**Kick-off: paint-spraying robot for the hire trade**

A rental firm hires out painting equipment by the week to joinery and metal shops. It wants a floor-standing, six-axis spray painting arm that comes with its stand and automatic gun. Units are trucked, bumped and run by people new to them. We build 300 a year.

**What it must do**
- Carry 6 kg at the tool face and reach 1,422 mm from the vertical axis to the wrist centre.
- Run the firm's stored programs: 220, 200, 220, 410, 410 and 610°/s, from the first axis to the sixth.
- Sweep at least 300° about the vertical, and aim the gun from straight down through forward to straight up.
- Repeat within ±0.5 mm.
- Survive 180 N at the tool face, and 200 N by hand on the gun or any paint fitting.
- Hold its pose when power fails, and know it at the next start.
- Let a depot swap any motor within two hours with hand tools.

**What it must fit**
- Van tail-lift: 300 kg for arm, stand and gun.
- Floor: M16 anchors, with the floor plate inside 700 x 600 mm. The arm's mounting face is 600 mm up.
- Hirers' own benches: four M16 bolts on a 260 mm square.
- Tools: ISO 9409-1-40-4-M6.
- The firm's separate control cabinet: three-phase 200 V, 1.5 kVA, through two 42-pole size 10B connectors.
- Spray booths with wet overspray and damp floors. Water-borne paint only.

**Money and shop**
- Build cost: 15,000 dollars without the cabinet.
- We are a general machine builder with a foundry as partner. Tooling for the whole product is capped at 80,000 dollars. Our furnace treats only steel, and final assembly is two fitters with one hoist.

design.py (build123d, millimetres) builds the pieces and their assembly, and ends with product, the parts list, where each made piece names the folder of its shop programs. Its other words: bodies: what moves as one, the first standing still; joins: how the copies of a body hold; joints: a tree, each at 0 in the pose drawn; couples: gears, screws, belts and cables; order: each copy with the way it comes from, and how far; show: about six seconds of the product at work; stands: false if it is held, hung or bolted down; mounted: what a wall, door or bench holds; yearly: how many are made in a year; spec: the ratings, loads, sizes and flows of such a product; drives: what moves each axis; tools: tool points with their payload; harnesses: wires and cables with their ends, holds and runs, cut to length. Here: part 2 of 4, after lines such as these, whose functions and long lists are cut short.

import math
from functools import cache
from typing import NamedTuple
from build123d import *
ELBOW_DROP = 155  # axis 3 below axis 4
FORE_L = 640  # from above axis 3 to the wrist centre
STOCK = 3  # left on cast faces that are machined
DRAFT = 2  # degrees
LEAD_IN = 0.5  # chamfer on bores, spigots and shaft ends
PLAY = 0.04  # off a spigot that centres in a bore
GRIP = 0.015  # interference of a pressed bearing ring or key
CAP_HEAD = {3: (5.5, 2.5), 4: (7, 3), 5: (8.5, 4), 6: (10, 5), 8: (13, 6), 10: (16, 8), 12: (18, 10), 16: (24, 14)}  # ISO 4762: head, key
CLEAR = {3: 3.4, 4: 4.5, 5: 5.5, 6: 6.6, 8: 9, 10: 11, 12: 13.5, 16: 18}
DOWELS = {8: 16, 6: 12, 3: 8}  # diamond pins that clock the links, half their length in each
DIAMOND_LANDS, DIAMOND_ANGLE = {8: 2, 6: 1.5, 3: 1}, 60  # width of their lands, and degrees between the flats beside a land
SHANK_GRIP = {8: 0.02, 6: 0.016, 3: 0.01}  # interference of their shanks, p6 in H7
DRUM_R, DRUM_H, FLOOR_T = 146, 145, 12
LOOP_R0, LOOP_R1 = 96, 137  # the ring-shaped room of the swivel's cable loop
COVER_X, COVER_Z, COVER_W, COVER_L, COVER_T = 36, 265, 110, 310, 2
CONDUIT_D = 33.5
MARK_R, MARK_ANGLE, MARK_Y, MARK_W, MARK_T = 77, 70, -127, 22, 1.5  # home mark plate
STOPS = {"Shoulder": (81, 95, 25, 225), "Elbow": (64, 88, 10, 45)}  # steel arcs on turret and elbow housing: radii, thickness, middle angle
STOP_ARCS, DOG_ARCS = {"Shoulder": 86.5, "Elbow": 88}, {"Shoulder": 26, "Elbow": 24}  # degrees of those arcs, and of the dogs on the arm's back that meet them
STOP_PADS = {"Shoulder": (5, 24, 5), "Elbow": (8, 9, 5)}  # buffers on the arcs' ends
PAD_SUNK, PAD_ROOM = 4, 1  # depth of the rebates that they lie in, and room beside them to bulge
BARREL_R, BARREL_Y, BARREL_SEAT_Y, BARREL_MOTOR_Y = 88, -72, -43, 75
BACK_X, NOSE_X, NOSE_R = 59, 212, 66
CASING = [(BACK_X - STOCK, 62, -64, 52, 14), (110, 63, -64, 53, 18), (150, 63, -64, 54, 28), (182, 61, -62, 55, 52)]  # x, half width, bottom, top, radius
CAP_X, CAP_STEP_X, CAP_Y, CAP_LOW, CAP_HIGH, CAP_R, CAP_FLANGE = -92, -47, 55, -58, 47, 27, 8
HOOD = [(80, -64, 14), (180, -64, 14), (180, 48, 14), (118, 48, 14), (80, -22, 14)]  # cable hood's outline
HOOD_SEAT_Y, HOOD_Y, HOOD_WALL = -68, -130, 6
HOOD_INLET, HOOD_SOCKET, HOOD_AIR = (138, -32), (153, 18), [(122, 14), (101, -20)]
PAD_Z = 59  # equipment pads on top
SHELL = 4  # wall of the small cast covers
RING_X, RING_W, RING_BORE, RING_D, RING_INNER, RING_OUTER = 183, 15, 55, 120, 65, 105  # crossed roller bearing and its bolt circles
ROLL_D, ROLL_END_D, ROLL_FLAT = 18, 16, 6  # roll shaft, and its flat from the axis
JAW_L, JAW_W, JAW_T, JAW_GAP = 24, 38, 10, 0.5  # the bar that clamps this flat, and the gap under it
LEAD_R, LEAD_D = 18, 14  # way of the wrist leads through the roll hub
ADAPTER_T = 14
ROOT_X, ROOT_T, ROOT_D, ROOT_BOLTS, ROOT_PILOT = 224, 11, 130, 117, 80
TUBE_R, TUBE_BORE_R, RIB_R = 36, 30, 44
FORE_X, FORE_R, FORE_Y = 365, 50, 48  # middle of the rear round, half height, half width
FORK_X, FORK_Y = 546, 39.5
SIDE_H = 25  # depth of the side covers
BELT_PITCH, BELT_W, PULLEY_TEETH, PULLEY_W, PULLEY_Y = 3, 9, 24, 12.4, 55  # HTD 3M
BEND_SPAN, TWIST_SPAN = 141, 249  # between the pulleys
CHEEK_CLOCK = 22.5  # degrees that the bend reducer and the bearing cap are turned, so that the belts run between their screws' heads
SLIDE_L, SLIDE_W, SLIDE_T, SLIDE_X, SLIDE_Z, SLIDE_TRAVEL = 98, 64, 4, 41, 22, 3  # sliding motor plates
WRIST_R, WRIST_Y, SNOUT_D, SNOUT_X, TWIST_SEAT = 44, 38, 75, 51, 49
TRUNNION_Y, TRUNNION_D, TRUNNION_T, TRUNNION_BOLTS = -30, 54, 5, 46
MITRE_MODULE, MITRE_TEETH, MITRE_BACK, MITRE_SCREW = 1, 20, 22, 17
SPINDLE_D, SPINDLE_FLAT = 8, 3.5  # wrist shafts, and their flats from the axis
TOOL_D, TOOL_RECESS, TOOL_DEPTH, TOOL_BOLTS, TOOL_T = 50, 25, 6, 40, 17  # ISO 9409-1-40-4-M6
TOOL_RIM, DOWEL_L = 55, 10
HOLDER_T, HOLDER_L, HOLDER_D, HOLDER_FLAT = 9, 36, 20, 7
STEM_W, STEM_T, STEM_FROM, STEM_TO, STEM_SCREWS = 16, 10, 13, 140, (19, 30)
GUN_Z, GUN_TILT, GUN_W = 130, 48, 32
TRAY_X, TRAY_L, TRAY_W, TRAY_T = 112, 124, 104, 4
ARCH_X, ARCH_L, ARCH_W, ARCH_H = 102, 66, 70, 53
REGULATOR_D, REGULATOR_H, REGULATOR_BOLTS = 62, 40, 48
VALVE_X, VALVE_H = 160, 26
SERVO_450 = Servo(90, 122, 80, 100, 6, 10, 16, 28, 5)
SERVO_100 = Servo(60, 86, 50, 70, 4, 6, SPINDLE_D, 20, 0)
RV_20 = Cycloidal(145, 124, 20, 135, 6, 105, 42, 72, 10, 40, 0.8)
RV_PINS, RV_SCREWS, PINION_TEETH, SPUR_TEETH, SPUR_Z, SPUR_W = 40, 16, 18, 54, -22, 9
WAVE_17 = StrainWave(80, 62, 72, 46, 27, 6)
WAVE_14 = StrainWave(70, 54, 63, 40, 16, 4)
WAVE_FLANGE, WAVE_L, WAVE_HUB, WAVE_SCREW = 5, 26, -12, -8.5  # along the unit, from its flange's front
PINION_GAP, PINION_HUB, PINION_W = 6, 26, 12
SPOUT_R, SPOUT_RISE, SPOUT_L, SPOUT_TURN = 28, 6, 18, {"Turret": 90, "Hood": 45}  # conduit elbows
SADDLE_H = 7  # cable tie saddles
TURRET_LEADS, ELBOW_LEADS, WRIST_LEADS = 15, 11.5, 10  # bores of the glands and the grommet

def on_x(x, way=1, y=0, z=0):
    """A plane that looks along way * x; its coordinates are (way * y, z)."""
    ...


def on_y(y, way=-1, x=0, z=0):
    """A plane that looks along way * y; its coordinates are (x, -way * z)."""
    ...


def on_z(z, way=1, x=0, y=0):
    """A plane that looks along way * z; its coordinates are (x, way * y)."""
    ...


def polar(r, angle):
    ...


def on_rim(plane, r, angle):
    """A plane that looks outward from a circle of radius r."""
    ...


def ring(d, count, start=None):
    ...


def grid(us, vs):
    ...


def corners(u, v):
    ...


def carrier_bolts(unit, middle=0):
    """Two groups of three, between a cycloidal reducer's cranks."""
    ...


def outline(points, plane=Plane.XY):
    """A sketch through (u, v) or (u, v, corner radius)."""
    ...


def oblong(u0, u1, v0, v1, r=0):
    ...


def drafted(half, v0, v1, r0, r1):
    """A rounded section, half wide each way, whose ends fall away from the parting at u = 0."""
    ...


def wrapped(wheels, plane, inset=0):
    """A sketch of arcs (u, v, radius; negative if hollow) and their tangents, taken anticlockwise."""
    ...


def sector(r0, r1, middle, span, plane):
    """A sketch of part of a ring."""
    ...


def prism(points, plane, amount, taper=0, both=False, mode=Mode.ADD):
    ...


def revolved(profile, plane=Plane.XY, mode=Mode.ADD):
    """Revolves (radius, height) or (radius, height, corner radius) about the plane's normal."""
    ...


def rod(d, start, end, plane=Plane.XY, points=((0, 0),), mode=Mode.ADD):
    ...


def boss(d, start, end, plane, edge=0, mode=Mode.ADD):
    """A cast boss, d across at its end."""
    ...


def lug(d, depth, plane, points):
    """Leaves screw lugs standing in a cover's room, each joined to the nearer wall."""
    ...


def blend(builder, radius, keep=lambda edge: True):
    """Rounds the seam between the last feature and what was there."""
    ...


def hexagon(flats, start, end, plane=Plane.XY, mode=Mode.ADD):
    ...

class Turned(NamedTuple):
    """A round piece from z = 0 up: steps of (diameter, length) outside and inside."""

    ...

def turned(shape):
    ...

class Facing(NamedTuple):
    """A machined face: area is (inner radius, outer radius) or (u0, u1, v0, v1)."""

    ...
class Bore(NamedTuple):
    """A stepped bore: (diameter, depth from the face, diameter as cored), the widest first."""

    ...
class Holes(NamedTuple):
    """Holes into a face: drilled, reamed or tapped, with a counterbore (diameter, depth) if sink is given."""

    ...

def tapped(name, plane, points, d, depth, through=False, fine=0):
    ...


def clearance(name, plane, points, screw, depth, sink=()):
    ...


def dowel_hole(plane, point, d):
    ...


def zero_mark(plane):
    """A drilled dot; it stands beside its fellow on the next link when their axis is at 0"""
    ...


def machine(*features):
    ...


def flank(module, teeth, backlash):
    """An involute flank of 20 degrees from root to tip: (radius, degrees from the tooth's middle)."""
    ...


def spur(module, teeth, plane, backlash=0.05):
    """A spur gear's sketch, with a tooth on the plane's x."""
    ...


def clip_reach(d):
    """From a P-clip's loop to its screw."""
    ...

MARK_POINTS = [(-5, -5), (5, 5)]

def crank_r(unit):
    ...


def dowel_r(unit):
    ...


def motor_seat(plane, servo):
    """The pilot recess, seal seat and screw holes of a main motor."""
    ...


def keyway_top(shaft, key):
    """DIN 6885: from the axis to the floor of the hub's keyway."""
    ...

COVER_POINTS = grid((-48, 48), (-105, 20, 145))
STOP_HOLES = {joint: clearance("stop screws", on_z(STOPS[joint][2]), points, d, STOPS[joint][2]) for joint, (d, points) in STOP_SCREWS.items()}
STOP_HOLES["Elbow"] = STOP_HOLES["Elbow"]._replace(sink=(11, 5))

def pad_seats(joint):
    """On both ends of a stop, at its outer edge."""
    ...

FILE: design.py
def stop_arc(joint):
    r0, r1, thickness, _ = STOPS[joint]
    width, height, depth = STOP_PADS[joint]
    half = width / 2 + PAD_ROOM
    with BuildPart() as stop:
        extrude(sector(r0, r1, 0, STOP_ARCS[joint], Plane.XY), thickness)
        machine(STOP_HOLES[joint])
        for seat in pad_seats(joint):
            prism(oblong(-half, half, 0, depth, PAD_ROOM), Plane(seat * Rot(90, 0, 0)), height, both=True, mode=Mode.SUBTRACT)
    return stop.part


def make_shoulder_stop():
    """The dog squeezes a pad and lands on the steel beside it before the lower arm can reach the turret's rim"""
    return stop_arc("Shoulder")


def make_elbow_stop():
    """The dog squeezes a pad and lands on the steel beside it before the cable hood can reach the lower arm"""
    return stop_arc("Elbow")


def make_arm_cover():
    with BuildPart() as cover:
        with BuildSketch():
            RectangleRounded(COVER_W, COVER_L, 6)
            with Locations(*COVER_POINTS):
                Circle(CLEAR[4] / 2, mode=Mode.SUBTRACT)
        extrude(amount=COVER_T)
    return cover.part


def make_home_mark():
    with BuildPart() as mark:
        with BuildSketch():
            RectangleRounded(MARK_W, MARK_W, 1.5)
            with Locations(*MARK_POINTS):
                Circle(CLEAR[3] / 2, mode=Mode.SUBTRACT)
            with Locations((0, MARK_W / 2)):
                Rectangle(3, 3, rotation=45, mode=Mode.SUBTRACT)  # sighting notch
        extrude(amount=MARK_T)
    return mark.part


# ================================================================ elbow housing
BARREL, BARREL_BACK = on_y(0, 1, 0, -ELBOW_DROP), on_y(BARREL_MOTOR_Y, 1, 0, -ELBOW_DROP)
CAP_POINTS = grid((-53, 53), (-54, 42))
HOOD_POINTS = [(92, -52), (169, -53), (168, 37), (125, 37)]
TRAY_POINTS = grid((78 - TRAY_X, 142 - TRAY_X), (-43, 43))
HOOD_WINDOW = [(98, -48, 12), (162, -48, 12), (162, 31, 12), (116, 31, 12), (90, -18, 12)]
CHAMBER_X = BACK_X + 10
CASING_MOUTH = Facing("barrel mouth", on_y(BARREL_Y, -1, 0, -ELBOW_DROP), (68, BARREL_R))
CASING_MOTOR_FACE = Facing("motor face", BARREL_BACK, (0, 64))
CASING_BACK = Facing("roll drive seat", on_x(BACK_X, -1), (-64, 64, -65, 54))
CASING_NOSE = Facing("nose", on_x(NOSE_X), (50, NOSE_R + 1))
CASING_SIDE = Facing("hood seat", on_y(HOOD_SEAT_Y), (76, 184, -68, 52))
CASING_TOP = Facing("equipment pads", on_z(PAD_Z), (64, 156, -56, 56))
CASING_SEAT = Bore("reducer seat and pilot", CASING_MOUTH.plane, [(150, BARREL_SEAT_Y - BARREL_Y, 116), (RV_20.pilot, BARREL_SEAT_Y - BARREL_Y + 13, 116)], (0, 1))
CASING_WAVE = Bore("roll reducer pilot", CASING_BACK.plane, [(WAVE_17.body, 11, 56)])
CASING_RING = Bore("bearing and seal seat", CASING_NOSE.plane, [(RING_D, NOSE_X - RING_X, 90)])
CASING_REDUCER = tapped("reducer screws", on_y(BARREL_SEAT_Y, -1, 0, -ELBOW_DROP), ring(RV_20.bolts, RV_SCREWS), 6, 17)
CASING_MOTOR_SEAT, CASING_MOTOR = motor_seat(BARREL_BACK, SERVO_450)
CASING_ROLL = tapped("roll drive screws", CASING_BACK.plane, ring(WAVE_17.bolts, 8), 3, 10, through=True)
CASING_CAP = tapped("cap screws", CASING_BACK.plane, CAP_POINTS, 4, 10)
CASING_LEADS = Holes("way for the roll motor's leads", CASING_BACK.plane, [(30, -41)], 16, 11, through=True)
CASING_BEARING = tapped("bearing screws", on_x(RING_X), ring(RING_OUTER, 8), 5, 12)
CASING_HOOD = tapped("hood screws", CASING_SIDE.plane, HOOD_POINTS, 4, 9)
CASING_TRAY = tapped("equipment screws", on_z(PAD_Z, x=TRAY_X), TRAY_POINTS, 6, 10)
CASING_GLAND = tapped("lead gland", on_y(68, 1, 90, -32), [(0, 0)], 20, 20, True, 1.5)
CASING_SADDLE = tapped("saddle screw", on_y(50, -1, 114, -2), [(0, 0)], 4, 7.5)
CASING_FIXTURE = Holes("fixture screws", on_y(-46), [(100, -112), (128, -84)], 7, 92, through=True)  # plugged after machining
CASING_GREASE = [tapped("grease port", on_rim(BARREL.offset(20), BARREL_R - 0.4, a), [(0, 0)], 10, 13, True, 1) for a in (60, -135)]
CASING_STOP = tapped("stop screws", Plane(CASING_MOUTH.plane.location * Rot(0, 0, STOPS["Elbow"][3])), STOP_HOLES["Elbow"].points, 6, 17)
CASING_MOUNTS = tapped("accessory screws", on_y(-50), [(92, -86), (110, -86)], 6, 10)
CASING_ZEROS = [zero_mark(on_rim(CASING_MOUTH.plane.offset(-5), BARREL_R - 1.8, MARK_ANGLE)), zero_mark(on_y(-NOSE_R, x=NOSE_X - 4))]


@cache
def elbow_housing_shape():
    with BuildPart() as housing:
        prism([(20, -120, 8), (70, -205, 8), (182, -52, 8), (68, -52, 8)], on_y(0), 46, taper=DRAFT, both=True)  # web
        fillet(housing.edges().group_by(Axis.Y)[0] + housing.edges().group_by(Axis.Y)[-1], 6)
        top = BARREL_MOTOR_Y + STOCK
        revolved([(0, BARREL_Y - STOCK), (BARREL_R - 2, BARREL_Y - STOCK), (BARREL_R, 0), (BARREL_R - 1.5, top - 7, 9), (62, top - 7, 2), (61.5, top), (0, top)], BARREL)
        blend(housing, 5)
        loft([outline(drafted(half, low, high, r, r), on_x(x)) for x, half, low, high, r in CASING])
        revolved([(0, 170), (50, 172), (NOSE_R, 180, 5), (NOSE_R, NOSE_X + STOCK), (0, NOSE_X + STOCK)], on_x(0))
        prism(HOOD, on_y(-40), -40 - HOOD_SEAT_Y + STOCK, taper=1.2)
        for x in {u + TRAY_X for u, _ in TRAY_POINTS}:
            prism(oblong(x - 11, x + 11, 20, PAD_Z + STOCK, 3), on_y(0), 52, taper=1.5, both=True)
        boss(32, -12, 0, CASING_GLAND.plane)
        for place in CASING_MOUNTS.places():
            boss(14, -6, 0, Plane(place), 1.5)
    return housing.part


@cache
def elbow_housing_rooms():
    """The cable chamber round the roll shaft, and the elbow's gear room."""
    with BuildPart() as chamber:
        loft([outline(oblong(-55, 55, -56, 44, r), on_x(x)) for x, r in ((CHAMBER_X, 22), (165, 40))])
        revolved([(0, BACK_X - 10), (28, BACK_X - 10), (28, 140), (45, 170), (45, RING_X + STOCK), (57, RING_X + STOCK), (57, NOSE_X + 10), (0, NOSE_X + 10)], on_x(0))
        prism(HOOD_WINDOW, on_y(-20), 58)
        prism([(76, -50), (76, -96, 6), (95, -152, 5), (158, -66, 6), (158, -50)], on_y(0), 30, both=True)
        boss(32, -8, 0, CASING_SADDLE.plane, mode=Mode.SUBTRACT)
    with BuildPart() as gears:
        seat, wall = BARREL_SEAT_Y - STOCK, BARREL_MOTOR_Y - 22
        revolved([(0, BARREL_Y - 10), (72, BARREL_Y - 10), (72, seat), (58, seat), (58, -19), (76, -15, 6), (76, wall, 8), (17, wall), (17, BARREL_MOTOR_Y + 10), (0, BARREL_MOTOR_Y + 10)], BARREL)
    return chamber.part, gears.part


def make_elbow_housing():
    with BuildPart() as housing:
        add(elbow_housing_shape())
        add(elbow_housing_rooms(), mode=Mode.SUBTRACT)
        machine(CASING_MOUTH, CASING_MOTOR_FACE, CASING_BACK, CASING_NOSE, CASING_SIDE, CASING_TOP, CASING_SEAT, CASING_MOTOR_SEAT, CASING_WAVE, CASING_RING)
        machine(CASING_REDUCER, CASING_MOTOR, CASING_ROLL, CASING_CAP, CASING_LEADS, CASING_BEARING, CASING_HOOD, CASING_TRAY, CASING_GLAND, CASING_SADDLE, CASING_FIXTURE, *CASING_GREASE)
        machine(CASING_STOP, CASING_MOUNTS, *CASING_ZEROS)
    return housing.part


CAP_MOUTH = on_x(BACK_X + STOCK, -1)
CAP_RIM = Facing("rim", on_x(BACK_X), (-65, 65, -64, 52))
CAP_HOLES = clearance("cap screws", CAP_RIM.plane, CAP_POINTS, 4, CAP_FLANGE)
CAP_RELIEF = Bore("relief for the roll adapter", CAP_RIM.plane, [(WAVE_17.d + 6, WAVE_FLANGE + ADAPTER_T + 1, WAVE_17.d)], ())


@cache
def rear_cap_shape():
    with BuildPart() as cap:
        prism(oblong(-CAP_Y, CAP_Y, CAP_LOW, CAP_HIGH, CAP_R), CAP_MOUTH, BACK_X + STOCK - CAP_X, taper=1.2)
        fillet(cap.edges().group_by(Axis.X)[0], 10)
        with BuildPart() as sleeve:
            prism(oblong(-CAP_Y - 2, CAP_Y + 2, CAP_LOW - 2, CAP_HIGH + 2, CAP_R + 2), CAP_MOUTH, BACK_X + STOCK - CAP_STEP_X, taper=1.2)
            fillet(sleeve.edges().group_by(Axis.X)[0], 1.5)
        with BuildPart() as panels:  # raised on both flanks
            prism(oblong(-CAP_Y - 4, CAP_Y + 4, -24, 24, 6), CAP_MOUTH, BACK_X - CAP_STEP_X - 5, taper=1.2)
            fillet(panels.edges().group_by(Axis.X)[0], 1.5)
        prism(oblong(-60, 60, -62, 50, 9), CAP_MOUTH, STOCK + CAP_FLANGE, taper=DRAFT)
    return cap.part


@cache
def rear_cap_room():
    with BuildPart() as room:
        prism(oblong(SHELL - CAP_Y, CAP_Y - SHELL, CAP_LOW + SHELL, CAP_HIGH - SHELL, CAP_R - SHELL), CAP_MOUTH, BACK_X + STOCK - CAP_X - SHELL, taper=1.5)
        fillet(room.edges().group_by(Axis.X)[0], 6)
    return room.part


def make_rear_cap():
    with BuildPart() as cap:
        add(rear_cap_shape())
        add(rear_cap_room(), mode=Mode.SUBTRACT)
        machine(CAP_RIM, CAP_RELIEF, CAP_HOLES)
    return cap.part


HOOD_MOUTH, HOOD_DEPTH = on_y(HOOD_SEAT_Y + STOCK), HOOD_SEAT_Y - HOOD_Y + STOCK
HOOD_RIM = Facing("rim", on_y(HOOD_SEAT_Y, 1), (78, 185, -50, 66))
HOOD_FACE = Facing("socket face", on_y(HOOD_Y), (78, 182, -66, 50))
HOOD_HOLES = clearance("hood screws", HOOD_FACE.plane, HOOD_POINTS, 4, HOOD_SEAT_Y - HOOD_Y, (8, 24))
HOOD_ELBOW = tapped("conduit elbow", HOOD_FACE.plane, [HOOD_INLET], 32, HOOD_WALL, True, 1.5)
HOOD_USER = tapped("user socket", HOOD_FACE.plane, [HOOD_SOCKET], 22, HOOD_WALL, True, 1)
HOOD_PORTS = tapped("air outlets", HOOD_FACE.plane, HOOD_AIR, 14, HOOD_WALL, True, 1)


@cache
def cable_hood_shape():
    with BuildPart() as hood:
        prism(HOOD, HOOD_MOUTH, HOOD_DEPTH + STOCK, taper=1.5)
        fillet(hood.edges().group_by(Axis.Y)[0], 9)
    return hood.part


@cache
def cable_hood_room():
    with BuildPart() as room:
        with BuildSketch(HOOD_MOUTH) as mouth:
            add(outline(HOOD))
            offset(amount=-SHELL - 0.5)
            with Locations(*HOOD_POINTS):
                Circle(9.5, mode=Mode.SUBTRACT)  # screw bosses
            fillet(mouth.vertices(Select.LAST), 4.5)
        extrude(amount=HOOD_DEPTH - HOOD_WALL, taper=1.5)
        fillet(room.edges().group_by(Axis.Y)[0], 2.5)
    return room.part


def make_cable_hood():
    with BuildPart() as hood:
        add(cable_hood_shape())
        add(cable_hood_room(), mode=Mode.SUBTRACT)
        machine(HOOD_RIM, HOOD_FACE, HOOD_HOLES, HOOD_ELBOW, HOOD_USER, HOOD_PORTS)
    return hood.part

# ================================================================ roll drive
ROLL_ADAPTER = Turned([(WAVE_17.d + 3, ADAPTER_T + 3)], [(SERVO_100.pilot, ADAPTER_T), (WAVE_17.d, 3)])  # centres the motor on the reducer's flange
ADAPTER_HOLES = clearance("drive screws", on_z(0, -1), CASING_ROLL.points, 3, ADAPTER_T)
ADAPTER_MOTOR = tapped("motor screws", on_z(0, -1), ring(SERVO_100.bolts, 4), 4, ADAPTER_T, through=True)
ADAPTER_KEYHOLE = Holes("way for the hexagon key", on_rim(on_z(ADAPTER_T + WAVE_FLANGE + WAVE_SCREW), ROLL_ADAPTER.outside[0][0] / 2, 0), [(0, 0)], 4, 18, through=True)


def make_roll_adapter():
    with BuildPart() as adapter:
        turned(ROLL_ADAPTER)
        machine(ADAPTER_HOLES, ADAPTER_MOTOR, ADAPTER_KEYHOLE)
    return adapter.part


ROLL_SHAFT_X, ROLL_HUB_X = BACK_X + WAVE_L - 3, RING_X + RING_W - 8
JAW_X = ROOT_X + 17  # middle of the clamp
ROLL_SHAFT = Turned([(10 - PLAY / 2, 3), (36, 6), (ROLL_D, ROLL_HUB_X - ROLL_SHAFT_X - 10), (ROLL_END_D - PLAY / 2, JAW_X + JAW_L / 2 - ROLL_HUB_X + 1)])
ROLL_SHAFT_HOLES = clearance("reducer screws", on_z(3, -1), ring(WAVE_17.out_bolts, WAVE_17.out_screws), 4, 6)


def jaw_seat(x, height):
    """Where shaft and hub, which begin at x, are cut down for the clamp; its u runs along their axis."""
    return Plane((0, height, JAW_X - x), x_dir=(0, 0, 1), z_dir=(0, 1, 0))


SHAFT_SEAT, HUB_SEAT, SEAT_END = jaw_seat(ROLL_SHAFT_X, ROLL_FLAT), jaw_seat(ROLL_HUB_X, ROLL_FLAT - JAW_GAP), JAW_L / 2 + 1


def make_roll_shaft():
    with BuildPart() as shaft:
        turned(ROLL_SHAFT)
        machine(ROLL_SHAFT_HOLES)
        prism(oblong(-SEAT_END, SEAT_END, -ROLL_D, ROLL_D), SHAFT_SEAT, ROLL_D, mode=Mode.SUBTRACT)
    return shaft.part


JAW_BOSS = 54
ROLL_HUB = Turned([(RING_BORE - PLAY / 2, 8), (76, 1), (100, 14.5), (ROOT_D, 10.5), (ROOT_PILOT - PLAY, 3), (JAW_BOSS, JAW_L + 2)], [(ROLL_END_D, JAW_X + JAW_L / 2 - ROLL_HUB_X)])
ROOT_POINTS = [polar(ROOT_BOLTS / 2, a + side * 14) for a in range(0, 360, 90) for side in (-1, 1)]  # in pairs, where a driver passes along the forearm's flats
ROLL_HUB_ROOT = tapped("forearm screws", on_z(ROOT_X - ROLL_HUB_X), ROOT_POINTS, 6, 10.5, through=True)
ROLL_HUB_BEARING = clearance("bearing screws", ROLL_HUB_ROOT.plane.offset(3), ring(RING_INNER, 8), 5, 29, (10, 9))
ROOT_DOWEL_R = 52
ROLL_HUB_DOWEL = dowel_hole(ROLL_HUB_ROOT.plane, polar(ROOT_DOWEL_R, 45), 6)
ROLL_HUB_LEADS = Holes("way for the wrist leads", on_z(ROLL_HUB.length), [(0, -LEAD_R)], LEAD_D, ROLL_HUB.length, through=True)
ROLL_HUB_JAW = tapped("clamp screws", HUB_SEAT, corners(6, 13), 5, 12)
ROLL_HUB_ZERO = zero_mark(on_rim(ROLL_HUB_ROOT.plane.offset(-6), ROOT_D / 2, 180))


def make_roll_hub():
    with BuildPart() as hub:
        turned(ROLL_HUB)
        prism(oblong(-SEAT_END, SEAT_END, -JAW_BOSS, JAW_BOSS), HUB_SEAT, JAW_BOSS, mode=Mode.SUBTRACT)
        machine(ROLL_HUB_BEARING, ROLL_HUB_ROOT, ROLL_HUB_DOWEL, ROLL_HUB_LEADS, ROLL_HUB_JAW, ROLL_HUB_ZERO)
    return hub.part


JAW_HOLES = clearance("clamp screws", on_z(JAW_T), ROLL_HUB_JAW.points, 5, JAW_T)


def make_roll_clamp():
    with BuildPart() as jaw:
        Box(JAW_L, JAW_W, JAW_T, align=(Align.CENTER, Align.CENTER, Align.MIN))
        machine(JAW_HOLES)
    return jaw.part


# ================================================================ forearm
FORE_WHEELS = [(FORE_X, 0, FORE_R), (FORE_L, 0, FORE_R)]
MOTOR_X = {1: FORE_L - BEND_SPAN, -1: FORE_L - TWIST_SPAN}  # by the side that the belt is on
MOTOR_WINDOWS = [oblong(x - 34, x + 34, -40, 40, 5) for x in MOTOR_X.values()]
HAND_WINDOWS = {side: oblong(MOTOR_X[-side] - 59, MOTOR_X[-side], -33, 33, 18) for side in (1, -1)}  # to the plugs of the far side's motor
SIDE_PAIRS, SIDE_TIPS = grid((435, 565), (-40, 40)), [(FORE_X - FORE_R + 4.5, 0), (FORE_L + FORE_R - 4.5, 0)]
SIDE_POINTS = SIDE_PAIRS + SIDE_TIPS
BEND_ZERO = 20  # where the bend's zero marks lie, degrees up from the forearm's tip
FORE_SIDES = {side: Facing("side", on_y(side * FORE_Y, side), (FORE_X - FORE_R - 2, FORE_L + FORE_R + 2, -FORE_R - 5, FORE_R + 5)) for side in (1, -1)}
FORE_BORES = {side: Bore("cheek bore", on_y(side * FORE_Y, side, FORE_L), [(WAVE_17.body, 9.5, 56)]) for side in (1, -1)}
FORE_RINGS = {side: tapped("cheek screws", Plane(FORE_BORES[side].plane.location * Rot(0, 0, CHEEK_CLOCK)), ring(WAVE_17.bolts, 8), 3, FORE_Y - FORK_Y, through=True) for side in (1, -1)}
FORE_SLIDES = {side: tapped("motor plate screws", on_y(side * FORE_Y, side, MOTOR_X[side]), corners(SLIDE_X, SLIDE_Z), 4, 10) for side in (1, -1)}
FORE_COVERS = {side: tapped("cover screws", FORE_SIDES[side].plane, SIDE_POINTS, 4, 10) for side in (1, -1)}
FORE_ROOT = Facing("root", on_x(ROOT_X, -1), (TUBE_BORE_R - 2, ROOT_D / 2 + 1))
FORE_PILOT = Bore("root pilot", FORE_ROOT.plane, [(ROOT_PILOT, 3.5, 2 * TUBE_BORE_R)])
FORE_BOLTS = clearance("root screws", FORE_ROOT.plane, ROLL_HUB_ROOT.points, 6, ROOT_T)
FORE_DOWEL = dowel_hole(FORE_ROOT.plane, polar(ROOT_DOWEL_R, 135), 6)
FORE_MOUNTS = [tapped("accessory screws", on_rim(on_x(288), RIB_R, a), [(-6, 0), (6, 0)], 4, 7) for a in range(0, 360, 90)]
FORE_ZERO = zero_mark(on_rim(FORE_BORES[-1].plane.offset(-4), FORE_R, BEND_ZERO))


@cache
def forearm_shape():
    with BuildPart() as forearm:
        extrude(wrapped(FORE_WHEELS, on_y(0), -1), FORE_Y + STOCK, both=True, taper=1.2)
        revolved([(0, ROOT_X - STOCK), (ROOT_D / 2, ROOT_X - STOCK), (ROOT_D / 2, ROOT_X + ROOT_T), (TUBE_R, ROOT_X + ROOT_T, 6), (TUBE_R, FORE_X), (0, FORE_X)], on_x(0))
        for turn in (0, 90):  # four ribs along the neck
            prism([(-RIB_R, -5, 3), (0, -9), (RIB_R, -5, 3), (RIB_R, 5, 3), (0, 9), (-RIB_R, 5, 3)], on_x(ROOT_X + 5).rotated((turn, 0, 0)), FORE_X - ROOT_X - 10)
        fillet(forearm.edges().filter_by(lambda edge: all(ROOT_X + 70 < p.X < FORE_X and max(abs(p.Y), abs(p.Z)) < RIB_R + 2 for p in edge.positions((0, 0.5, 1)))), 4)
    return forearm.part


@cache
def forearm_rooms():
    """The neck's bore with the motor room, and the fork."""
    with BuildPart() as motors:
        prism([(FORE_X - 42, -42, 41), (MOTOR_X[1] + 35, -42, 6), (MOTOR_X[1] + 35, 42, 6), (FORE_X - 42, 42, 41)], on_y(0), 35, both=True)
        rod(2 * TUBE_BORE_R, ROOT_X - 10, FORE_X, on_x(0))
        for window in MOTOR_WINDOWS:
            prism(window, on_y(0), FORE_Y + 10, both=True)
        for side, window in HAND_WINDOWS.items():
            prism(window, on_y(0, side), FORE_Y + 10)
    with BuildPart() as fork:
        prism(oblong(FORK_X, FORE_L + FORE_R + 20, -FORK_Y, FORK_Y, 8), on_z(0), FORE_R + 10, both=True)
        rod(56, -FORE_Y - 10, FORE_Y + 10, on_y(0, x=FORE_L))
    return motors.part, fork.part


def make_forearm():
    with BuildPart() as forearm:
        add(forearm_shape())
        add(forearm_rooms(), mode=Mode.SUBTRACT)
        for side in (1, -1):
            machine(FORE_SIDES[side], FORE_BORES[side], FORE_RINGS[side], FORE_SLIDES[side], FORE_COVERS[side])
        machine(FORE_ROOT, FORE_PILOT, FORE_BOLTS, FORE_DOWEL, *FORE_MOUNTS, FORE_ZERO)
    return forearm.part


SIDE_RIM = Facing("rim", on_z(0, -1), FORE_SIDES[1].area)
SIDE_HOLES = clearance("cover screws", on_z(SIDE_H), SIDE_POINTS, 4, SIDE_H, (8, 13))
# The cast inside is milled clear of the cheek's flange, and of the pulleys and shaft ends of either side
SIDE_RELIEFS = [Bore("relief for the cheek's flange", on_z(0, -1, FORE_L), [(WAVE_17.d + 3, WAVE_FLANGE + 1, WAVE_17.d)], ()),
                *[Bore("relief for a pulley", on_z(SIDE_H - SHELL, -1, x), [(34, 1, 0)], (), 1) for x in (FORE_L, *MOTOR_X.values())]]


@cache
def side_cover_shape():
    with BuildPart() as cover:
        extrude(wrapped(FORE_WHEELS, on_z(-STOCK)), SIDE_H + STOCK, taper=DRAFT)
        fillet(cover.edges().group_by(Axis.Z)[-1], 15)
    return cover.part


@cache
def side_cover_room():
    with BuildPart() as room:
        extrude(wrapped(FORE_WHEELS, on_z(-STOCK), SHELL), SIDE_H + STOCK - SHELL, taper=DRAFT)
        fillet(room.edges().group_by(Axis.Z)[-1], 15 - SHELL)
        lug(12, SIDE_H + STOCK, on_z(-STOCK), SIDE_PAIRS)
        for u, _ in SIDE_TIPS:
            prism(oblong(u - 4.5, u + 4.5, -6, 6, 3), on_z(-STOCK), SIDE_H + STOCK, taper=-4, mode=Mode.SUBTRACT)
    return room.part


def make_side_cover():
    with BuildPart() as cover:
        add(side_cover_shape())
        add(side_cover_room(), mode=Mode.SUBTRACT)
        machine(SIDE_RIM, *SIDE_RELIEFS, SIDE_HOLES)
    return cover.part


SLIDE_MOTOR = tapped("motor screws", on_z(SLIDE_T), ring(SERVO_100.bolts, 4), 4, SLIDE_T, through=True)


def make_motor_plate():
    with BuildPart() as plate:
        with BuildSketch():
            RectangleRounded(SLIDE_L, SLIDE_W, 4)
            Circle(SERVO_100.pilot / 2 + 0.15, mode=Mode.SUBTRACT)
            with Locations(*corners(SLIDE_X, SLIDE_Z)):
                SlotCenterToCenter(SLIDE_TRAVEL, CLEAR[4], mode=Mode.SUBTRACT)  # the plate slides to tension the belt
        extrude(amount=SLIDE_T)
        machine(SLIDE_MOTOR)
    return plate.part


CHEEK_BORE = 37 + PLAY / 2  # takes a shaft seal and the 6805 bearing, which floats in it, as the bend reducer locates the wrist
BEARING_CAP = Turned([(WAVE_17.body - PLAY, FORE_Y - FORK_Y), (WAVE_17.d, WAVE_FLANGE)], [(CHEEK_BORE, FORE_Y - FORK_Y + WAVE_FLANGE)])
BEARING_CAP_HOLES = clearance("cheek screws", on_z(BEARING_CAP.length), ring(WAVE_17.bolts, 8), 3, WAVE_FLANGE)


def make_bearing_cap():
    with BuildPart() as cap:
        turned(BEARING_CAP)
        machine(BEARING_CAP_HOLES)
    return cap.part


# ================================================================ wrist
BEND_FACE, WRIST_WEB = FORE_Y - WAVE_L, 5  # the bend reducer's output face, and the wall that is screwed to it
WRIST_SIDES = {side: Facing("side", on_y(side * WRIST_Y, side), (0, WRIST_R)) for side in (1, -1)}
WRIST_END = Facing("snout", on_x(SNOUT_X), (0, SNOUT_D / 2 + 1))
WRIST_POCKET = Bore("bend reducer pocket", WRIST_SIDES[1].plane, [(WAVE_17.body + 2, WRIST_Y - BEND_FACE - 2, 0), (WAVE_17.out_d, WRIST_Y - BEND_FACE, 0)], (0, 1))
WRIST_GEAR_ROOM = Bore("trunnion seat and gear room", WRIST_SIDES[-1].plane, [(TRUNNION_D, WRIST_Y + TRUNNION_Y, 30), (38, WRIST_Y + BEND_FACE - WRIST_WEB, 0)])
WRIST_SNOUT = Bore("twist reducer and sleeve seats", WRIST_END.plane, [(WAVE_14.d, SNOUT_X - TWIST_SEAT, 0), (40, 15, 0), (26, 39, 0)], (0, 1, 2))
WRIST_BEND = clearance("bend reducer screws", on_y(BEND_FACE, 1), ring(WAVE_17.out_bolts, WAVE_17.out_screws), 4, WRIST_WEB)
WRIST_TRUNNION = tapped("trunnion screws", on_y(TRUNNION_Y), ring(TRUNNION_BOLTS, 4), 3, 8)
WRIST_TWIST = tapped("twist reducer screws", on_x(TWIST_SEAT), ring(WAVE_14.bolts, 8), 3, 8)
WRIST_GREASE = [tapped("grease port", on_rim(on_y(y), WRIST_R - 0.4, a), [(0, 0)], 10, 26, True, 1) for y, a in ((8, 135), (-12, -135))]  # inlet and vent of the gear room
WRIST_ZERO = zero_mark(on_rim(on_y(-30), WRIST_R - 1, 90 + BEND_ZERO))


@cache
def wrist_body_shape():
    with BuildPart() as body:
        half = WRIST_Y + STOCK
        revolved([(0, -half), (WRIST_R - 1.5, -half, 7), (WRIST_R, 0), (WRIST_R - 1.5, half, 7), (0, half)], on_y(0))
        rod(SNOUT_D, 0, SNOUT_X + STOCK, on_x(0))
    return body.part


@cache
def wrist_body_room():
    with BuildPart() as room:
        boss(30, -WRIST_Y - 12, BEND_FACE - WRIST_WEB - STOCK, on_y(0, 1), 3)
        rod(20, 0, SNOUT_X + 12, on_x(0))
    return room.part


def make_wrist_body():
    with BuildPart() as body:
        add(wrist_body_shape())
        machine(*WRIST_SIDES.values(), WRIST_END, WRIST_POCKET, WRIST_GEAR_ROOM, WRIST_SNOUT)
        machine(WRIST_BEND, WRIST_TRUNNION, WRIST_TWIST, *WRIST_GREASE, WRIST_ZERO)
    return body.part


SPINDLE_SEAT = (16 + PLAY / 4, 5)  # H7: a 688 bearing slides in and is bonded, as pressing would close its clearance
TRUNNION = Turned([(24, 8), (TRUNNION_D - PLAY, TRUNNION_T), (28, 9), (25 + GRIP, 8)], [SPINDLE_SEAT, (14, 20), SPINDLE_SEAT])  # a seal and a 6805 bearing outside, a seal and two 688 inside
TRUNNION_HOLES = clearance("trunnion screws", on_z(8, -1), WRIST_TRUNNION.points, 3, TRUNNION_T)


def make_trunnion():
    with BuildPart() as trunnion:
        turned(TRUNNION)
        machine(TRUNNION_HOLES)
    return trunnion.part


SLEEVE = Turned([(26 - PLAY / 2, 14), (39.6, 13)], [SPINDLE_SEAT, (14, 7), SPINDLE_SEAT, (30, 10)])  # a seal between two 688 bearings
SLEEVE_KEYHOLE = Holes("way for the hexagon key", on_rim(on_z(TWIST_SEAT + WAVE_FLANGE + WAVE_SCREW - MITRE_BACK), 19.8, 0), [(0, 0)], 4, 6, through=True)


def make_bearing_sleeve():
    with BuildPart() as sleeve:
        turned(SLEEVE)
        machine(SLEEVE_KEYHOLE)
    return sleeve.part


SPINDLE_FROM, FLAT_L = 10, 6  # the wrist shafts start this far from the wrist centre
SPINDLE_FIT = SPINDLE_D - PLAY / 2  # slides through bearings, gears and pulley
CROSS_SHAFT = Turned([(SPINDLE_FIT, 42), (10.4, 3), (SPINDLE_FIT, 13)])
TWIST_SHAFT = Turned([(SPINDLE_FIT, 29), (10.4, 3), (SPINDLE_FIT, 13)])
CROSS_FLATS = (MITRE_SCREW - SPINDLE_FROM, PULLEY_Y + PULLEY_W / 2 - SPINDLE_FROM)
TWIST_FLATS = (MITRE_SCREW - SPINDLE_FROM, TWIST_SEAT + WAVE_FLANGE + WAVE_SCREW - SPINDLE_FROM)


def flat(z, length=FLAT_L):
    """The flat that a set screw bears on."""
    prism(oblong(-SPINDLE_D / 2, SPINDLE_D / 2, z - length / 2, z + length / 2), on_x(SPINDLE_FLAT), 1, mode=Mode.SUBTRACT)


def spindle(shape, flats):
    with BuildPart() as shaft:
        turned(shape)
        for z in flats:
            flat(z)
    return shaft.part


def make_cross_shaft():
    return spindle(CROSS_SHAFT, CROSS_FLATS)


def make_twist_shaft():
    return spindle(TWIST_SHAFT, TWIST_FLATS)


NOSE_SKIRT = 2.5
WRIST_NOSE = Turned([(SNOUT_D, 26)], [(WAVE_14.d + 0.3, NOSE_SKIRT), (WAVE_14.body + 0.1, 26 - NOSE_SKIRT)])
WRIST_NOSE_HOLES = clearance("twist reducer screws", on_z(WRIST_NOSE.length), WRIST_TWIST.points, 3, WRIST_NOSE.length - NOSE_SKIRT, (6, 5))
WRIST_NOSE_ZERO = zero_mark(on_rim(WRIST_NOSE_HOLES.plane.offset(-4), SNOUT_D / 2, 90))


def make_wrist_nose():
    with BuildPart() as nose:
        turned(WRIST_NOSE)
        machine(WRIST_NOSE_HOLES, WRIST_NOSE_ZERO)
    return nose.part


TOOL_FLANGE = Turned([(TOOL_RIM, TOOL_T - TOOL_DEPTH), (TOOL_D, TOOL_DEPTH)], [(WAVE_14.out_d, 2), (6, TOOL_T - TOOL_DEPTH - 2), (TOOL_RECESS, TOOL_DEPTH)])
TOOL_TAPS = tapped("tool screws", on_z(TOOL_T), ring(TOOL_BOLTS, 4), 6, 9)
TOOL_DOWEL = Holes("dowel hole", on_z(TOOL_T), [(TOOL_BOLTS / 2, 0)], 6, 6, "ream")
TOOL_HOLES = clearance("reducer screws", on_z(TOOL_T - TOOL_DEPTH), ring(WAVE_14.out_bolts, WAVE_14.out_screws), 4, 9, (7.5, 4.5))
FLANGE_DOWEL = dowel_hole(on_z(2, -1), (-15, 0), 3)
FLANGE_ZERO = zero_mark(on_rim(on_z(6), TOOL_RIM / 2, 90))


def make_tool_flange():
    with BuildPart() as flange:
        turned(TOOL_FLANGE)
        machine(TOOL_TAPS, TOOL_DOWEL, TOOL_HOLES, FLANGE_DOWEL, FLANGE_ZERO)
    return flange.part


# ================================================================ paint equipment
HOLDER_PILOT = 4
GUN_HOLDER = Turned([(TOOL_RECESS - PLAY, HOLDER_PILOT), (TOOL_RIM, HOLDER_T), (HOLDER_D, HOLDER_L - HOLDER_T)])
HOLDER_HOLES = clearance("tool screws", on_z(HOLDER_PILOT, -1), TOOL_TAPS.points, 6, HOLDER_T)
HOLDER_DOWEL = Holes("dowel hole", HOLDER_HOLES.plane, TOOL_DOWEL.points, 6, 6, "ream")  # blind, so that the dowel cannot drop out
HOLDER_SEAT = Facing("stem seat", on_x(-HOLDER_FLAT, -1, z=HOLDER_PILOT), (-HOLDER_D / 2, HOLDER_D / 2, STEM_FROM - 0.5, HOLDER_L + 1))
HOLDER_TAPS = tapped("stem screws", HOLDER_SEAT.plane, [(0, z) for z in STEM_SCREWS], 5, 12)


def make_gun_holder():
    with BuildPart() as holder:
        turned(GUN_HOLDER)
        machine(HOLDER_HOLES, HOLDER_DOWEL, HOLDER_SEAT, HOLDER_TAPS)
    return holder.part


STEM_HOLES = [clearance("holder screws", on_z(STEM_T), HOLDER_TAPS.points, 5, STEM_T), clearance("gun screw", on_z(STEM_T), [(0, GUN_Z)], 6, STEM_T)]


def make_gun_stem():
    with BuildPart() as stem:
        prism(oblong(-STEM_W / 2, STEM_W / 2, STEM_FROM, STEM_TO, 2), Plane.XY, STEM_T)
        machine(*STEM_HOLES)
    return stem.part


TRAY_VALVE = tapped("valve screws", on_z(TRAY_T, x=VALVE_X - TRAY_X), [(0, -38), (0, 18)], 4, TRAY_T, through=True)


def make_equipment_tray():
    with BuildPart() as tray:
        with BuildSketch():
            RectangleRounded(TRAY_L, TRAY_W, 4)
            with Locations(*TRAY_POINTS):
                Circle(CLEAR[6] / 2, mode=Mode.SUBTRACT)
        extrude(amount=TRAY_T)
        machine(TRAY_VALVE)
    return tray.part


ARCH_HOLE = Holes("way for the regulator's stem", on_z(ARCH_H), [(0, 0)], 22, TRAY_T, through=True)
ARCH_TAPS = tapped("regulator screws", on_z(ARCH_H), ring(REGULATOR_BOLTS, 2), 4, TRAY_T, through=True)


def make_regulator_bracket():
    with BuildPart() as bracket:
        half, t = ARCH_L / 2, TRAY_T
        prism([(-half, 0), (t - half, 0), (t - half, ARCH_H - t, t), (half - t, ARCH_H - t, t), (half - t, 0), (half, 0), (half, ARCH_H, 2 * t), (-half, ARCH_H, 2 * t)], on_y(0), ARCH_W / 2, both=True)
        machine(ARCH_HOLE, ARCH_TAPS)
    return bracket.part


# ================================================================ bought parts
@cache
def make_screw(standard, d, length):
    head, key = CAP_HEAD[d]
    with BuildPart() as screw:
        shank = [(0, -length), (0.4 * d, -length), (d / 2, 0.1 * d - length), (d / 2, 0)]
        if standard == "ISO4762":
            revolved(shank + [(head / 2, 0), (head / 2, 0.9 * d), (head / 2 - 0.1 * d, d), (0, d)])
            hexagon(key, 0.45 * d, d, mode=Mode.SUBTRACT)
        elif standard == "ISO7380":
            revolved(shank + [(0.95 * d, 0), (0.95 * d, 0.1 * d), (0.72 * d, 0.38 * d), (0.4 * d, 0.55 * d), (0, 0.55 * d)])
            hexagon(key - 0.5, 0.2 * d, d, mode=Mode.SUBTRACT)
        else:
            revolved(shank + [(0, 0)])
            hexagon(d / 2, -d / 2, 0, mode=Mode.SUBTRACT)
    return screw.part


def make_ring(bore, d, width):
    """A washer, a spacer, a pin or one ring of a ball bearing."""
    with BuildPart() as part:
        revolved(oblong(bore / 2, d / 2, 0, width))
    return part.part


DIAMOND_PINS = {f"{name} dowel": (d, length, length / 2) for name, (d, length) in zip(("Link", "Root", "Flange"), DOWELS.items())}  # diameter, length, depth seated
DIAMOND_PINS["Tool dowel"] = (HOLDER_DOWEL.d, DOWEL_L, HOLDER_DOWEL.depth)  # stays with the gun holder, so that the flange is free for other tools


def make_diamond_pin(d, length, seated):
    """A round shank to press in, and a head that is relieved along x and bears on two lands in a hole of d H7."""
    with BuildPart() as pin:
        r, land = (d - PLAY) / 2, DIAMOND_LANDS[d]
        shank_r, shank = (d + SHANK_GRIP[d]) / 2, seated - LEAD_IN
        lean = math.tan(math.radians(DIAMOND_ANGLE / 2))
        waist = land / 2 + lean * math.sqrt(r**2 - land**2 / 4)
        revolved([(0, 0), (shank_r - LEAD_IN, 0), (shank_r, LEAD_IN), (shank_r, shank), (r, shank), (r, length - LEAD_IN), (r - LEAD_IN, length), (0, length)])
        with BuildSketch(on_z(shank)):
            Circle(d)
            Polygon((waist, 0), (0, waist / lean), (-waist, 0), (0, -waist / lean), align=None, mode=Mode.SUBTRACT)
        extrude(amount=length - shank, mode=Mode.SUBTRACT)
    return pin.part


def servo_sockets(servo):
    """The faces of a main motor's power and encoder sockets."""
    return [on_x(-servo.square / 2 - 6, -1, z=z - servo.length) for z in (47, 14)]


def servo_case(servo):
    with BuildPart() as case:
        half, back = servo.square / 2, 28 - servo.length
        with BuildSketch():
            Rectangle(servo.square, servo.square)
            Circle(servo.bolts / 2 + servo.screw + 1, mode=Mode.INTERSECT)
        extrude(amount=-servo.flange)
        with BuildSketch(on_z(-servo.flange)):  # ribbed frame round stator and brake
            Circle(half - 1)
            with PolarLocations(half - 1, 24):
                Rectangle(8, half / 8, mode=Mode.SUBTRACT)
        extrude(amount=back + servo.flange)
        revolved([(0, back), (0.82 * half, back), (0.8 * half, -servo.length, 6), (0, -servo.length)])  # encoder cap
        rod(servo.pilot - PLAY, 0, 3)
        for socket, width, thread in zip(servo_sockets(servo), (32, 18), (23, 12)):
            prism(oblong(-width / 2, width / 2, -width / 2, width / 2, 3), socket, -0.25 * half - 8)
            rod(thread, 0, 9, socket)
        rod(servo.shaft + 0.1, back + 2, 3, mode=Mode.SUBTRACT)
        rod(half + 1, back + 8, -14, mode=Mode.SUBTRACT)
        rod(CLEAR[servo.screw], -servo.flange, 0, points=ring(servo.bolts, 4), mode=Mode.SUBTRACT)
    return case.part


def shaft_tap(servo):
    return tapped("pinion screw", on_z(servo.reach), [(0, 0)], 6, 16)


def servo_rotor(servo):
    with BuildPart() as rotor:
        back = 28 - servo.length
        rod(servo.shaft, back + 2.1, servo.reach)
        rod(servo.square / 2, back + 8.1, -14.1)
        if servo.key:
            prism(oblong(0, keyway_top(servo.shaft, servo.key) - 0.3, PLAY / 4 - servo.key / 2, servo.key / 2 - PLAY / 4), on_z(PINION_GAP + 1), 17)
            machine(shaft_tap(servo))
        else:
            flat(13, 14)
    return rotor.part


SMALL_SOCKETS = [Plane((-10.5, -34.5, z), x_dir=(0, 0, 1), z_dir=(-1, 0, 0)) for z in (-38, -60)]  # power and brake, encoder


def make_small_servo():
    servo = SERVO_100
    with BuildPart() as case:
        half, back = servo.square / 2, 28 - servo.length
        prism(oblong(-half, half, -half, half, 4), Plane.XY, -servo.flange)
        with BuildSketch():
            Rectangle(servo.square - 1, servo.square - 1)
            Circle(half + 1, mode=Mode.INTERSECT)
        extrude(amount=-servo.length)
        rod(servo.pilot - PLAY, 0, 3)
        for socket in SMALL_SOCKETS:
            prism(oblong(-7, 7, -4, 6), socket, -16)
        rod(servo.shaft + 0.1, back + 2, 3, mode=Mode.SUBTRACT)
        rod(half + 1, back + 8, -14, mode=Mode.SUBTRACT)
        rod(CLEAR[servo.screw], -servo.flange, 0, points=ring(servo.bolts, 4), mode=Mode.SUBTRACT)
    return case.part


def motor_plug(size, thread):
    d, rise, tail = size
    with BuildPart() as plug:
        revolved([(0, 9), (thread / 2, 9), (thread / 2, 0), (d / 2, 0), (d / 2, 13), (0.44 * d, 14), (0.44 * d, rise + 0.46 * d, d / 4), (0, rise + 0.46 * d)])
        rod(0.78 * d, 0, tail, on_x(0, z=rise))
        hexagon(0.86 * d, 0.7 * tail, tail - 2, on_x(0, z=rise))
    return plug.part


def cycloidal_case(unit):
    with BuildPart() as case:
        bore, pilot, nose = unit.out_d / 2 + 0.05, (unit.pilot - PLAY) / 2, unit.out_z - 8
        revolved([(bore, -12), (pilot - 1, -12), (pilot, -11), (pilot, 0), (unit.d / 2, 0), (unit.d / 2, unit.flange), (pilot - 1, unit.flange), (pilot - 1, nose), (bore, nose),
                  (bore, 20), (bore + 4, 20), (bore + 4, 2), (bore, 2)])
        rod(CLEAR[unit.screw], 0, unit.flange, points=ring(unit.bolts, RV_SCREWS), mode=Mode.SUBTRACT)
    return case.part


def carrier_taps(unit):
    return tapped("output screws", on_z(unit.out_z), carrier_bolts(unit, 90), unit.out_screw, 22)


def cycloidal_carrier(unit):
    with BuildPart() as carrier:
        r = (unit.out_d - PLAY) / 2
        revolved([(16, -12), (r, -12), (r, 2.05), (r + 4, 2.05), (r + 4, 19.95), (r, 19.95), (r, unit.out_z - LEAD_IN), (r - LEAD_IN, unit.out_z), (16, unit.out_z)])
        cranks = ring(2 * crank_r(unit), 2, 0)
        rod(14.1, -12, unit.out_z, points=cranks, mode=Mode.SUBTRACT)
        rod(18.1, 1.95, 20.05, points=cranks, mode=Mode.SUBTRACT)
        machine(carrier_taps(unit), dowel_hole(on_z(unit.out_z), (dowel_r(unit), 0), 8))
    return carrier.part


def cycloidal_crank(unit):
    with BuildPart() as crank:
        extrude(spur(unit.module, SPUR_TEETH, on_z(SPUR_Z).rotated((0, 0, 180 / SPUR_TEETH))), SPUR_W)
        rod(14, SPUR_Z + 1, 28)
        rod(18, 2, 20)
    return crank.part


def wave_case(unit):
    with BuildPart() as case:
        r, lip = (unit.body - PLAY) / 2, unit.out_d / 2 + 0.05
        revolved([(8.05, -WAVE_FLANGE), ((unit.d - PLAY) / 2, -WAVE_FLANGE), ((unit.d - PLAY) / 2, 0), (r, 0), (r, WAVE_L - 3), (lip, WAVE_L - 3), (lip, 20.05), (r - 5, 20.05), (r - 5, 0.95), (8.05, 0.95)])
        rod(CLEAR[3], -WAVE_FLANGE, 0, points=ring(unit.bolts, 8), mode=Mode.SUBTRACT)
    return case.part


def wave_taps(unit):
    return tapped("output screws", on_z(WAVE_L), ring(unit.out_bolts, unit.out_screws), 4, 8)


def wave_output(unit, dowels=()):
    with BuildPart() as output:
        r, boss_r = unit.body / 2 - 5.1, (unit.out_d - PLAY) / 2
        revolved([(0, 14), (r - 1, 14), (r - 1, 1), (r, 1), (r, 20), (boss_r, 20), (boss_r, WAVE_L), (5, WAVE_L), (5, WAVE_L - 4), (0, WAVE_L - 4)])
        machine(wave_taps(unit), *[dowel_hole(on_z(WAVE_L), point, 3) for point in dowels])
    return output.part


def set_screw_tap(z, r=8):
    return tapped("set screw", on_x(r, z=z), [(0, 0)], 3, r - 3, through=True)


def wave_generator(unit, shaft=False):
    with BuildPart() as generator:
        rod(unit.body - 12.3, 1, 8)
        if shaft:
            rod(16, FORE_Y - PULLEY_Y, 1)
            rod(SPINDLE_D, -SERVO_100.reach, 1)
            flat(FORE_Y - PULLEY_Y - PULLEY_W / 2)
        else:
            rod(16, WAVE_HUB, 1)
            rod(SPINDLE_D, WAVE_HUB, 8, mode=Mode.SUBTRACT)
            machine(set_screw_tap(WAVE_SCREW))
    return generator.part


def make_lip_seal(d, outer, width):
    r, h = d / 2, (outer - d) / 2
    with BuildPart() as seal:
        revolved([(r + a * h, b * width) for a, b in ((0.93, 0), (1, 0.1), (1, 0.9), (0.93, 1), (0.72, 1), (0.72, 0.28), (0.3, 0.28), (0.3, 0.95), (0.2, 0.95), (0, 0.72), (0.18, 0.28), (0.2, 0))])
    return seal.part


RING_TAPS = tapped("inner ring", on_z(RING_W), ROLL_HUB_BEARING.points, 5, RING_W, through=True)
RING_HOLES = clearance("outer ring", on_z(RING_W), CASING_BEARING.points, 5, RING_W, (9.5, 5.4))


def make_crossed_roller_ring(inner):
    with BuildPart() as race:
        gap, edge = (42.45, RING_BORE / 2) if inner else (42.55, (RING_D - PLAY / 2) / 2)
        revolved([(edge, 0), (gap, 0), (gap, 3.5), (gap + 4, RING_W / 2), (gap, RING_W - 3.5), (gap, RING_W), (edge, RING_W)])
        machine(RING_TAPS if inner else RING_HOLES)
    return race.part


V_RING_H = 8  # as fitted, stretched onto the drum from a bore of 247


def make_v_ring():
    with BuildPart() as seal:
        revolved([(DRUM_R - 2 + r, z) for r, z in ((0, 0), (6.5, 0), (6.5, 3.4), (2, 4.6), (6.8, V_RING_H - 0.8), (6.3, V_RING_H), (0, 5.6))])
    return seal.part


def make_glide_liner():
    with BuildPart() as liner:
        revolve(outline(oblong(LOOP_R1 - 0.5, LOOP_R1, FLOOR_T + 7, DRUM_H - 1), on_y(0)), Axis.Z, 230)
    return liner.part

def make_stop_pad(joint):
    with BuildPart() as pad:
        Box(*STOP_PADS[joint], align=(Align.CENTER, Align.CENTER, Align.MIN))
    return pad.part


PULLEY_R = PULLEY_TEETH * BELT_PITCH / (2 * math.pi)
BELT_LAND, BELT_BACK = PULLEY_R - 0.38, PULLEY_R + 0.8
PULLEY_TAP = set_screw_tap(PULLEY_W / 2, 11)


def make_pulley():
    with BuildPart() as pulley:
        with BuildSketch():
            Circle(BELT_LAND)
            with PolarLocations(BELT_LAND, PULLEY_TEETH, 180 / PULLEY_TEETH):
                SlotOverall(2.6, 2, mode=Mode.SUBTRACT)
        extrude(amount=PULLEY_W)
        for z in (0, PULLEY_W - 1.2):
            rod(26, z, z + 1.2)
        rod(SPINDLE_D, 0, PULLEY_W, mode=Mode.SUBTRACT)
        machine(PULLEY_TAP)
    return pulley.part


def make_belt(span):
    with BuildPart() as belt:
        with BuildSketch():
            with Locations((span / 2, 0)):
                SlotCenterToCenter(span, 2 * BELT_BACK)
                SlotCenterToCenter(span, 2 * BELT_LAND, mode=Mode.SUBTRACT)
            straight = grid([(k + 0.5) * BELT_PITCH for k in range(span // BELT_PITCH)], (0.25 - BELT_LAND, BELT_LAND - 0.25))
            with Locations(*straight, *[(u + span * (u > 0), v) for u, v in ring(2 * BELT_LAND - 0.5, PULLEY_TEETH)]):
                RegularPolygon(0.85, 6)
        extrude(amount=BELT_W / 2, both=True)
    return belt.part


def make_mitre_gear():
    """Its pitch cone's apex is the origin."""
    r, lean, toe = MITRE_MODULE * MITRE_TEETH / 2, math.sqrt(0.5), 0.68
    side = [polar(*point) for point in flank(MITRE_MODULE, MITRE_TEETH / lean, 0.1)]
    side.insert(0, (side[0][0] - 0.6, side[0][1]))
    heel = [Vector(r + (u - r / lean) * lean, v, r - (u - r / lean) * lean) for u, v in side + [(u, -v) for u, v in side[::-1]]]
    root = 1.25 * MITRE_MODULE * lean
    with BuildPart() as gear:
        revolved([(SPINDLE_D / 2, (r + root) * (toe - 0.02)), ((r - root) * (toe - 0.02), (r + root) * (toe - 0.02)), ((r - root) * 1.02, (r + root) * 1.02), (8, r + 3), (8, MITRE_BACK - 1), (5.2, MITRE_BACK - 1), (5.2, MITRE_BACK), (SPINDLE_D / 2, MITRE_BACK)])
        with PolarLocations(0, MITRE_TEETH):
            add(Solid.make_loft([Wire.make_polygon([p * f for p in heel]) for f in (toe, 1)], ruled=True))
        machine(set_screw_tap(MITRE_SCREW))
    return gear.part


def make_grease_plug():
    with BuildPart() as plug:
        rod(10, -8, 0)
        hexagon(5, -4, 0, mode=Mode.SUBTRACT)
    return plug.part


def make_tie_saddle():
    with BuildPart() as saddle:
        prism(oblong(-6, 6, -14, 14, 2), Plane.XY, SADDLE_H)
        for y in (-9, 9):
            prism(oblong(-6, 6, y - 2.6, y + 2.6), on_z(2.5), 2, mode=Mode.SUBTRACT)
        machine(clearance("screw", on_z(SADDLE_H), [(0, 0)], 4, SADDLE_H, (8, SADDLE_H - 2)))
    return saddle.part


CLIP_T = 1.5


def make_p_clip(d):
    with BuildPart() as clip:
        loop = on_y(0, z=d / 2 + CLIP_T)
        rod(d + 2 * CLIP_T - 0.2, -7, 7, loop)
        prism([(-2, -6), (clip_reach(d) + 6, -6, 4), (clip_reach(d) + 6, 6, 4), (-2, 6)], Plane.XY, CLIP_T)
        rod(d, -7, 7, loop, mode=Mode.SUBTRACT)
        rod(CLEAR[5], 0, CLIP_T, points=[(clip_reach(d), 0)], mode=Mode.SUBTRACT)
    return clip.part


SPOUT_BEND = Axis((SPOUT_R, 0, SPOUT_RISE), (0, 1, 0))
SPOUT_MOUTH = {name: Plane(Pos(SPOUT_BEND.position) * Rot(0, turn, 0) * Pos(-SPOUT_R, 0, SPOUT_L)) for name, turn in SPOUT_TURN.items()}


def make_conduit_elbow(name):
    with BuildPart() as elbow:
        with BuildSketch(on_z(SPOUT_RISE)):
            Circle(18)
            Circle(13.5, mode=Mode.SUBTRACT)
        revolve(axis=SPOUT_BEND, revolution_arc=SPOUT_TURN[name])
        revolved([(13.5, -8), (16, -8), (16, 0), (21, 0), (21, SPOUT_RISE, 2), (13.5, SPOUT_RISE)])
        revolved([(13.5, -SPOUT_L), (20, -SPOUT_L, 1.5), (20, 0, 1), (CONDUIT_D / 2, 0), (CONDUIT_D / 2, 2 - SPOUT_L), (13.5, 2 - SPOUT_L)], SPOUT_MOUTH[name])
    return elbow.part


def make_lead_grommet():
    with BuildPart() as grommet:
        revolved([(WRIST_LEADS / 2, -12), (LEAD_D / 2 - 0.5, -12), (LEAD_D / 2 + 0.4, -10), (LEAD_D / 2 + 0.4, 0), (LEAD_D / 2 + 1.5, 0), (LEAD_D / 2 + 1.5, 3, 1), (WRIST_LEADS / 2, 3, 1.5)])
    return grommet.part


def make_blanking_plug():
    with BuildPart() as plug:
        r = CASING_FIXTURE.d / 2
        revolved([(0, 0), (r - 1.2, 0), (r - 1.2, -6), (r - 0.3, -6), (r + 0.2, -5), (r + 0.2, 0), (r + 1.5, 0), (r + 1.5, 1, 0.8), (0, 1)])
    return plug.part
